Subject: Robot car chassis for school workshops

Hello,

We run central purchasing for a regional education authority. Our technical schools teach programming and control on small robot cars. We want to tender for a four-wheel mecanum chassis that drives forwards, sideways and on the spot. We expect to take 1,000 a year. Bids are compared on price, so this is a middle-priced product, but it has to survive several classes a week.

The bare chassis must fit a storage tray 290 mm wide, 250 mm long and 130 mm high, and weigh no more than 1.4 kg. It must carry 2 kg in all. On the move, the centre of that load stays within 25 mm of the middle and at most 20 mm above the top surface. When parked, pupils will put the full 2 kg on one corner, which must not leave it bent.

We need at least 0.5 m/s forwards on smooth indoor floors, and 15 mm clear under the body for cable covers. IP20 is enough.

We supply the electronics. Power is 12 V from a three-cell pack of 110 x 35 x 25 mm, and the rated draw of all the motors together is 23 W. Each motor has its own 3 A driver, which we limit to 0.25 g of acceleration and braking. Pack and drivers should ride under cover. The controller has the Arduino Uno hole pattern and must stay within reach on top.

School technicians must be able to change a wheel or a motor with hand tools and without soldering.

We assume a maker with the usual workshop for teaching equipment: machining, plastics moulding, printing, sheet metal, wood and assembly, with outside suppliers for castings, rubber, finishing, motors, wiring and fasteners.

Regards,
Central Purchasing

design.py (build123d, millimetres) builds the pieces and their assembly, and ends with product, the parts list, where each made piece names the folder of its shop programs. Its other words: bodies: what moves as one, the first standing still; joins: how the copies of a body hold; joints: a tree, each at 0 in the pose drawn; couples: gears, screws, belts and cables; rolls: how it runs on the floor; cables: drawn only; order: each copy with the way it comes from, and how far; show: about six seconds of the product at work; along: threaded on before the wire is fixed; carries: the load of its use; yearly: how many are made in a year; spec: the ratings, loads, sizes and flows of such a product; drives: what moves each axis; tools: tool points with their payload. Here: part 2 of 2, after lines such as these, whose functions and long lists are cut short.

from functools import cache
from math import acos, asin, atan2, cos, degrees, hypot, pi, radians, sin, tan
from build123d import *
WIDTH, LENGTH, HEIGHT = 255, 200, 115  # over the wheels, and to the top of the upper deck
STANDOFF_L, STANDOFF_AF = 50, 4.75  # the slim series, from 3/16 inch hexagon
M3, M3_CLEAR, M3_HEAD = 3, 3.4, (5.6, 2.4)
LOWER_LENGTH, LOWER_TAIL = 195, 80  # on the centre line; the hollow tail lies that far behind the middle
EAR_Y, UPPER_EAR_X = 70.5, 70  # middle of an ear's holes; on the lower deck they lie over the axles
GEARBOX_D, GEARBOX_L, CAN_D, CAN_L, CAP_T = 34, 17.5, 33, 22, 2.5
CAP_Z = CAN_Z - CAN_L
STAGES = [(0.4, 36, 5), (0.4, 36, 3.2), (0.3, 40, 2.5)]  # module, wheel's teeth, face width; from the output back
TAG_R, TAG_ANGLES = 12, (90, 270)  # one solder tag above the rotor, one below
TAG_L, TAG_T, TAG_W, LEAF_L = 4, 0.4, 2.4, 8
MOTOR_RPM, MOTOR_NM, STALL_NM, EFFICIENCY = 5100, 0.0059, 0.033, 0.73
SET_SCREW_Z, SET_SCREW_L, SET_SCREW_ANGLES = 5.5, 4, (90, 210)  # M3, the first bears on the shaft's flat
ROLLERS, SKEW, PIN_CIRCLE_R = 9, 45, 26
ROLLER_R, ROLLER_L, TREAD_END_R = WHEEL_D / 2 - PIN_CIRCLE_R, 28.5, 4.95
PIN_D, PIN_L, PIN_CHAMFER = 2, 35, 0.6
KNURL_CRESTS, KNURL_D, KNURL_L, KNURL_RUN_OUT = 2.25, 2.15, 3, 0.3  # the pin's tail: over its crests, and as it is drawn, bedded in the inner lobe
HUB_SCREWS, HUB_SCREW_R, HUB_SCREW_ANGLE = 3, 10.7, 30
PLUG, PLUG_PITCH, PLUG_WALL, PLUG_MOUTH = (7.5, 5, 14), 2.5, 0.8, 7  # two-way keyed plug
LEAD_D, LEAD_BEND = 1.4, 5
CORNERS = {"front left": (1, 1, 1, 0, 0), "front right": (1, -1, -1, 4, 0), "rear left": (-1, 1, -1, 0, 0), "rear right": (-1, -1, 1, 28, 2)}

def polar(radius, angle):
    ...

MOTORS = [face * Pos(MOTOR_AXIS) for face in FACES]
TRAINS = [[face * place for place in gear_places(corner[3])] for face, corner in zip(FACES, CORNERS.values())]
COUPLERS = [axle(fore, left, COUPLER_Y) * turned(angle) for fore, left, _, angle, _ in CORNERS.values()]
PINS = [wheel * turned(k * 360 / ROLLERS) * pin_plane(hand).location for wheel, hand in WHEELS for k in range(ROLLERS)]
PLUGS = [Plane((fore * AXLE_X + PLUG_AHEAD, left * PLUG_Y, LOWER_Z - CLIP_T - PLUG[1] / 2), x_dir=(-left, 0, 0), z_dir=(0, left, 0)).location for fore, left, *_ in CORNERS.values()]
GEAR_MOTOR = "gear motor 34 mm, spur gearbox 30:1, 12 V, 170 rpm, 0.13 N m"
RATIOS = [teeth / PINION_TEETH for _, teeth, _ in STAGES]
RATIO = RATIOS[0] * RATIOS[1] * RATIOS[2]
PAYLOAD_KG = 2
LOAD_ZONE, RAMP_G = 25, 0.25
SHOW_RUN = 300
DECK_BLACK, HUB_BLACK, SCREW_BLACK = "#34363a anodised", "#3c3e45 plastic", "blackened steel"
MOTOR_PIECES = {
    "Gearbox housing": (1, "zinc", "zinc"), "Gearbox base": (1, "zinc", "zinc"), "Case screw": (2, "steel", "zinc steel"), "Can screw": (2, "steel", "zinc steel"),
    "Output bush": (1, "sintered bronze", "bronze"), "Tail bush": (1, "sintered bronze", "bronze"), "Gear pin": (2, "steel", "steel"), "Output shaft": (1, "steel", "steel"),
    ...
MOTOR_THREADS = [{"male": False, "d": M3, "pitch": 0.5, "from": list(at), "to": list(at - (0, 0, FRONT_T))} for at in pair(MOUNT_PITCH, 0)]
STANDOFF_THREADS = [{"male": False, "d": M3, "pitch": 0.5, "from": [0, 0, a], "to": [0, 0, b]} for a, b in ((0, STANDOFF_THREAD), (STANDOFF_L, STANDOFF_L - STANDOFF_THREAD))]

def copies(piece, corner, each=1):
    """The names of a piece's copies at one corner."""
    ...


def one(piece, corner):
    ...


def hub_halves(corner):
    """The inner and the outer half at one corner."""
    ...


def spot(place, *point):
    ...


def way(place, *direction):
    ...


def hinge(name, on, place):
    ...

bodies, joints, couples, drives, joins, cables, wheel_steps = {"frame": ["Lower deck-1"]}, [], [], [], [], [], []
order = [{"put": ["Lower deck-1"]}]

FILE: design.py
for n, (name, (fore, left, hand, *_)) in enumerate(CORNERS.items()):
    outward, inward, (inner, outer) = [0, left, 0], [0, -left, 0], hub_halves(n)
    train = [f"{name} {part}" for part in ("wheel", "second cluster", "first cluster", "rotor")]
    gears = [one(piece, n) for piece in ("Output shaft", "Second cluster gear", "First cluster gear", "Motor pinion")]
    rollers = list(zip(copies("Roller pin", n, ROLLERS), copies("Roller core", n, ROLLERS), copies("Roller tread", n, ROLLERS), PINS[n * ROLLERS:]))

    bodies.update({body: [gear] for body, gear in zip(train, gears)})
    bodies[train[0]] += [one("Coupler", n), *copies("Set screw", n, 2), inner, outer, one("Hub centre", n), *copies("Hub screw", n, HUB_SCREWS),
                         one("Wheel screw", n), *copies("Roller pin", n, ROLLERS)]
    bodies[train[3]] += [one("Rotor", n), *copies("Winding", n, 3), one("Commutator", n)]
    joints += [{**hinge(body, "frame", place), "axis": [0, 1, 0]} for body, place in zip(train, TRAINS[n])]
    couples += [{"follows": train[k + 1], "drive": train[k], "ratio": -RATIOS[k], "between": [gears[k + 1], gears[k]]} for k in range(len(STAGES))]
    drives.append({"joint": train[0], "by": [one("Motor can", n), one("Rotor", n)], "rated": round(MOTOR_NM * RATIO * EFFICIENCY, 2),
                   "peak": round(STALL_NM * RATIO * EFFICIENCY, 1), "speed": round(MOTOR_RPM / RATIO * 6), "brake": False})
    for k, (roller_pin, roller_core, roller_tread, place) in enumerate(rollers):
        bodies[f"{name} roller {k + 1}"] = [roller_core, roller_tread]
        joints.append(hinge(f"{name} roller {k + 1}", train[0], place))
        joins += [[roller_tread, roller_core, "overmould"], [roller_pin, inner, "press"]]
    joins += [[one("Plug clip", n), "Lower deck-1", "glue"], [one("Lead plug", n), one("Plug clip", n), "snap"]]

    order += [{"put": [one("Motor bracket", n)], "from": [0, 0, -1], "travel": 20},
              {"put": copies("Bracket screw", n, 4), "from": [0, 0, 1], "travel": 15},
              {"put": copies("Bracket nut", n, 4), "from": [0, 0, -1], "travel": 10}]
    wheel_steps += [
        {"put": [copy for piece, (each, *_) in MOTOR_PIECES.items() for copy in copies(piece, n, each)], "from": inward, "travel": 25},
        {"put": copies("Motor screw", n, 2), "from": outward, "travel": 25},
        {"put": [one("Coupler", n)], "from": outward, "travel": 20},
        *[{"put": [screw], "from": way(COUPLERS[n], *polar(1, angle)), "travel": 8} for screw, angle in zip(copies("Set screw", n, 2), SET_SCREW_ANGLES)],
        # The hub is screwed shut first, lying on its outer face. Then one gripper holds a roller between its lobes
        # while the other pushes its pin in from the inner side, until the knurl has bitten and the tip stops in the outer lobe.
        {"group": train[0], "steps": [
            {"put": [one("Hub centre", n)]},
            {"put": [outer], "from": inward, "travel": 20},
            {"put": [inner], "from": inward, "travel": 20},
            {"put": copies("Hub screw", n, HUB_SCREWS), "from": inward, "travel": 25},
            *[step for k, (roller_pin, roller_core, roller_tread, place) in enumerate(rollers) for step in (
                # The tread is not pushed on: it is moulded round the core, between its flanges
                {"group": f"{name} roller {k + 1}", "steps": [{"put": [roller_core]}, {"put": [roller_tread], "from": way(place, 0, 0, 1), "travel": ROLLER_L}]},
                {"put": [f"@{name} roller {k + 1}"], "from": way(place, 1, 0, 0), "travel": 15},
                {"put": [roller_pin], "from": way(place, 0, 0, -1), "travel": PIN_L + 2})]]},
        {"put": ["@" + train[0]], "from": outward, "travel": 30},
        {"put": [one("Wheel screw", n)], "from": outward, "travel": 20},
        {"put": [one("Plug clip", n)], "from": [0, 0, -1], "travel": 10},
        {"put": [one("Lead plug", n)], "from": [0, 0, -1], "travel": 10}]

    # Electrics. One rail, 12 V: the buyer's three-cell pack, through its fuse and main switch, feeds four H-bridges of 3 A on the decks.
    # Each bridge reaches one motor through that corner's keyed plug (3 A) and a red and a black 22 AWG lead, soldered to the motor's tags.
    # A motor takes 0.47 A rated and 2.8 A stalled. The chassis has no brake, encoder, sensor or fan; the main switch cuts all four drives.
    # Pack, fuse, switch and bridges are not sold with the chassis, so the circuit as drawn ends at the four plugs.
    # The red lead runs from the upper tag, the black from the lower up the end cap; both lie slack between tag and plug
    upper, lower = (spot(MOTORS[n], *polar(TAG_R, angle) + (0, 0, CAP_Z - CAP_T - TAG_L + 1)) for angle in TAG_ANGLES)
    red, black = (spot(PLUGS[n], side * left * PLUG_PITCH / 2, 0, 0) for side in (1, -1))
    rise = [["frame", [lower[0] + LEAD_BEND, lower[1], z], [0, 0, 1]] for z in (lower[2] + LEAD_BEND, upper[2] - LEAD_BEND)]
    cables += [{"d": LEAD_D, "finish": "red plastic", "through": [["frame", upper, inward], ["frame", red, inward]]},
               {"d": LEAD_D, "finish": "black plastic", "through": [["frame", lower, [1, 0, 0]], *rise, ["frame", black, inward]]}]

order += [*wheel_steps,
          {"put": [f"Standoff-{k}" for k in (1, 2, 3, 4)], "from": [0, 0, 1], "travel": 10},
          {"put": [f"Standoff screw-{k}" for k in (1, 3, 5, 7)], "from": [0, 0, -1], "travel": 10},
          {"put": ["Upper deck-1"], "from": [0, 0, 1], "travel": 10},
          {"put": [f"Standoff screw-{k}" for k in (2, 4, 6, 8)], "from": [0, 0, 1], "travel": 10}]

product = {
    "name": "Two-deck mecanum chassis",
    "yearly": 1000,
    "pieces": {
        "Lower deck": {"folder": "lower_deck", "material": "aluminium 6061-T6", "finish": DECK_BLACK},
        "Upper deck": {"folder": "upper_deck", "material": "aluminium 6061-T6", "finish": DECK_BLACK},
        "Motor bracket": {"folder": "motor_bracket", "material": "aluminium 5052-H32", "finish": DECK_BLACK},
        "Coupler": {"folder": "coupler", "material": "brass C360", "finish": "brass"},
        "Hub half right": {"folder": "hub_half_right", "material": "PA6", "finish": HUB_BLACK},
        "Hub half left": {"folder": "hub_half_left", "material": "PA6", "finish": HUB_BLACK},
        "Inner half right": {"folder": "inner_half_right", "material": "PA6", "finish": HUB_BLACK},
        "Inner half left": {"folder": "inner_half_left", "material": "PA6", "finish": HUB_BLACK},
        "Hub centre": {"folder": "hub_centre", "material": "PA6", "finish": HUB_BLACK},
        "Roller core": {"folder": "roller_core", "material": "PA6", "finish": HUB_BLACK},
        "Roller tread": {"folder": "roller_tread", "material": "TPU", "finish": "#25272b plastic"},
        "Roller pin": {"bought": f"knurled axle pin {PIN_D} x {PIN_L}, hardened, straight knurl {KNURL_CRESTS} x {KNURL_L} at one end", "material": "steel C45", "finish": "steel"},
        "Standoff": {"bought": f"hexagon standoff M3 x {STANDOFF_L}, female-female, {STANDOFF_AF} across flats, brass", "material": "brass", "finish": "brass", "threads": STANDOFF_THREADS},
        # Every M3 screw goes in with medium thread-locker, which is left undrawn
        "Standoff screw": {"bought": "ISO7045 M3x6", "finish": SCREW_BLACK},
        "Bracket screw": {"bought": "ISO7045 M3x8", "finish": SCREW_BLACK},
        "Bracket nut": {"bought": "ISO4032 M3", "finish": "zinc steel"},
        "Motor screw": {"bought": "ISO7045 M3x5", "finish": SCREW_BLACK},
        "Wheel screw": {"bought": "ISO7045 M3x6", "finish": SCREW_BLACK},
        "Hub screw": {"bought": "TAPPING 2.2x6.5", "finish": SCREW_BLACK},
        "Set screw": {"bought": f"ISO4026 M3x{SET_SCREW_L}", "finish": SCREW_BLACK},
        "Lead plug": {"bought": "keyed wire-to-wire plug with mounting ribs, 2 ways, 2.5 mm pitch, 3 A", "material": "PA6", "finish": "black plastic"},
        "Plug clip": {"bought": "self-adhesive nylon snap-in holder for a 7.5 x 5 plug, pad 16 x 16", "material": "PA6", "finish": "black plastic"},
        **{piece: {"bought": GEAR_MOTOR, "material": material, "finish": finish, **({"threads": MOTOR_THREADS} if piece == "Gearbox housing" else {})}
           for piece, (_, material, finish) in MOTOR_PIECES.items()},
    },
    "bodies": bodies,
    "joins": joins,
    "joints": joints,
    "couples": couples,
    "drives": drives,
    "rolls": {"along": [1, 0, 0], "wheels": [[f"{name} wheel", *copies("Roller tread", n, ROLLERS)] for n, name in enumerate(CORNERS)]},
    "tools": [{"on": "Upper deck-1", "at": [0, 0, HEIGHT], "payload_kg": PAYLOAD_KG}],
    "carries": [{"on": ["Upper deck-1"], "newtons": 10 * PAYLOAD_KG}],
    "cables": cables,
    "order": order,
    "show": [{"move": {"roll": SHOW_RUN}, "seconds": 1.8}, {"move": {"roll": -SHOW_RUN / 2}, "seconds": 2.7}, {"move": {"roll": 0}, "seconds": 1.5}],
    "spec": {"size": [LOWER_LENGTH - LOWER_TAIL + LENGTH / 2, WIDTH, HEIGHT + M3_HEAD[1]], "grams": 1200, "volts": 12, "watts": 23, "ip": 20,
             "loads": [{"on": "Upper deck-1", "newtons": 10 * PAYLOAD_KG, "way": [0, 0, -1], "at": [UPPER_EAR_X, -EAR_Y, HEIGHT]},
                       {"on": "Upper deck-1", "newtons": round(10 * PAYLOAD_KG * hypot(1, RAMP_G), 1), "way": [RAMP_G, 0, -1], "at": [LOAD_ZONE, 0, HEIGHT]},
                       {"joint": drives[0]["joint"], "newton_metres": drives[0]["peak"]}]},
}
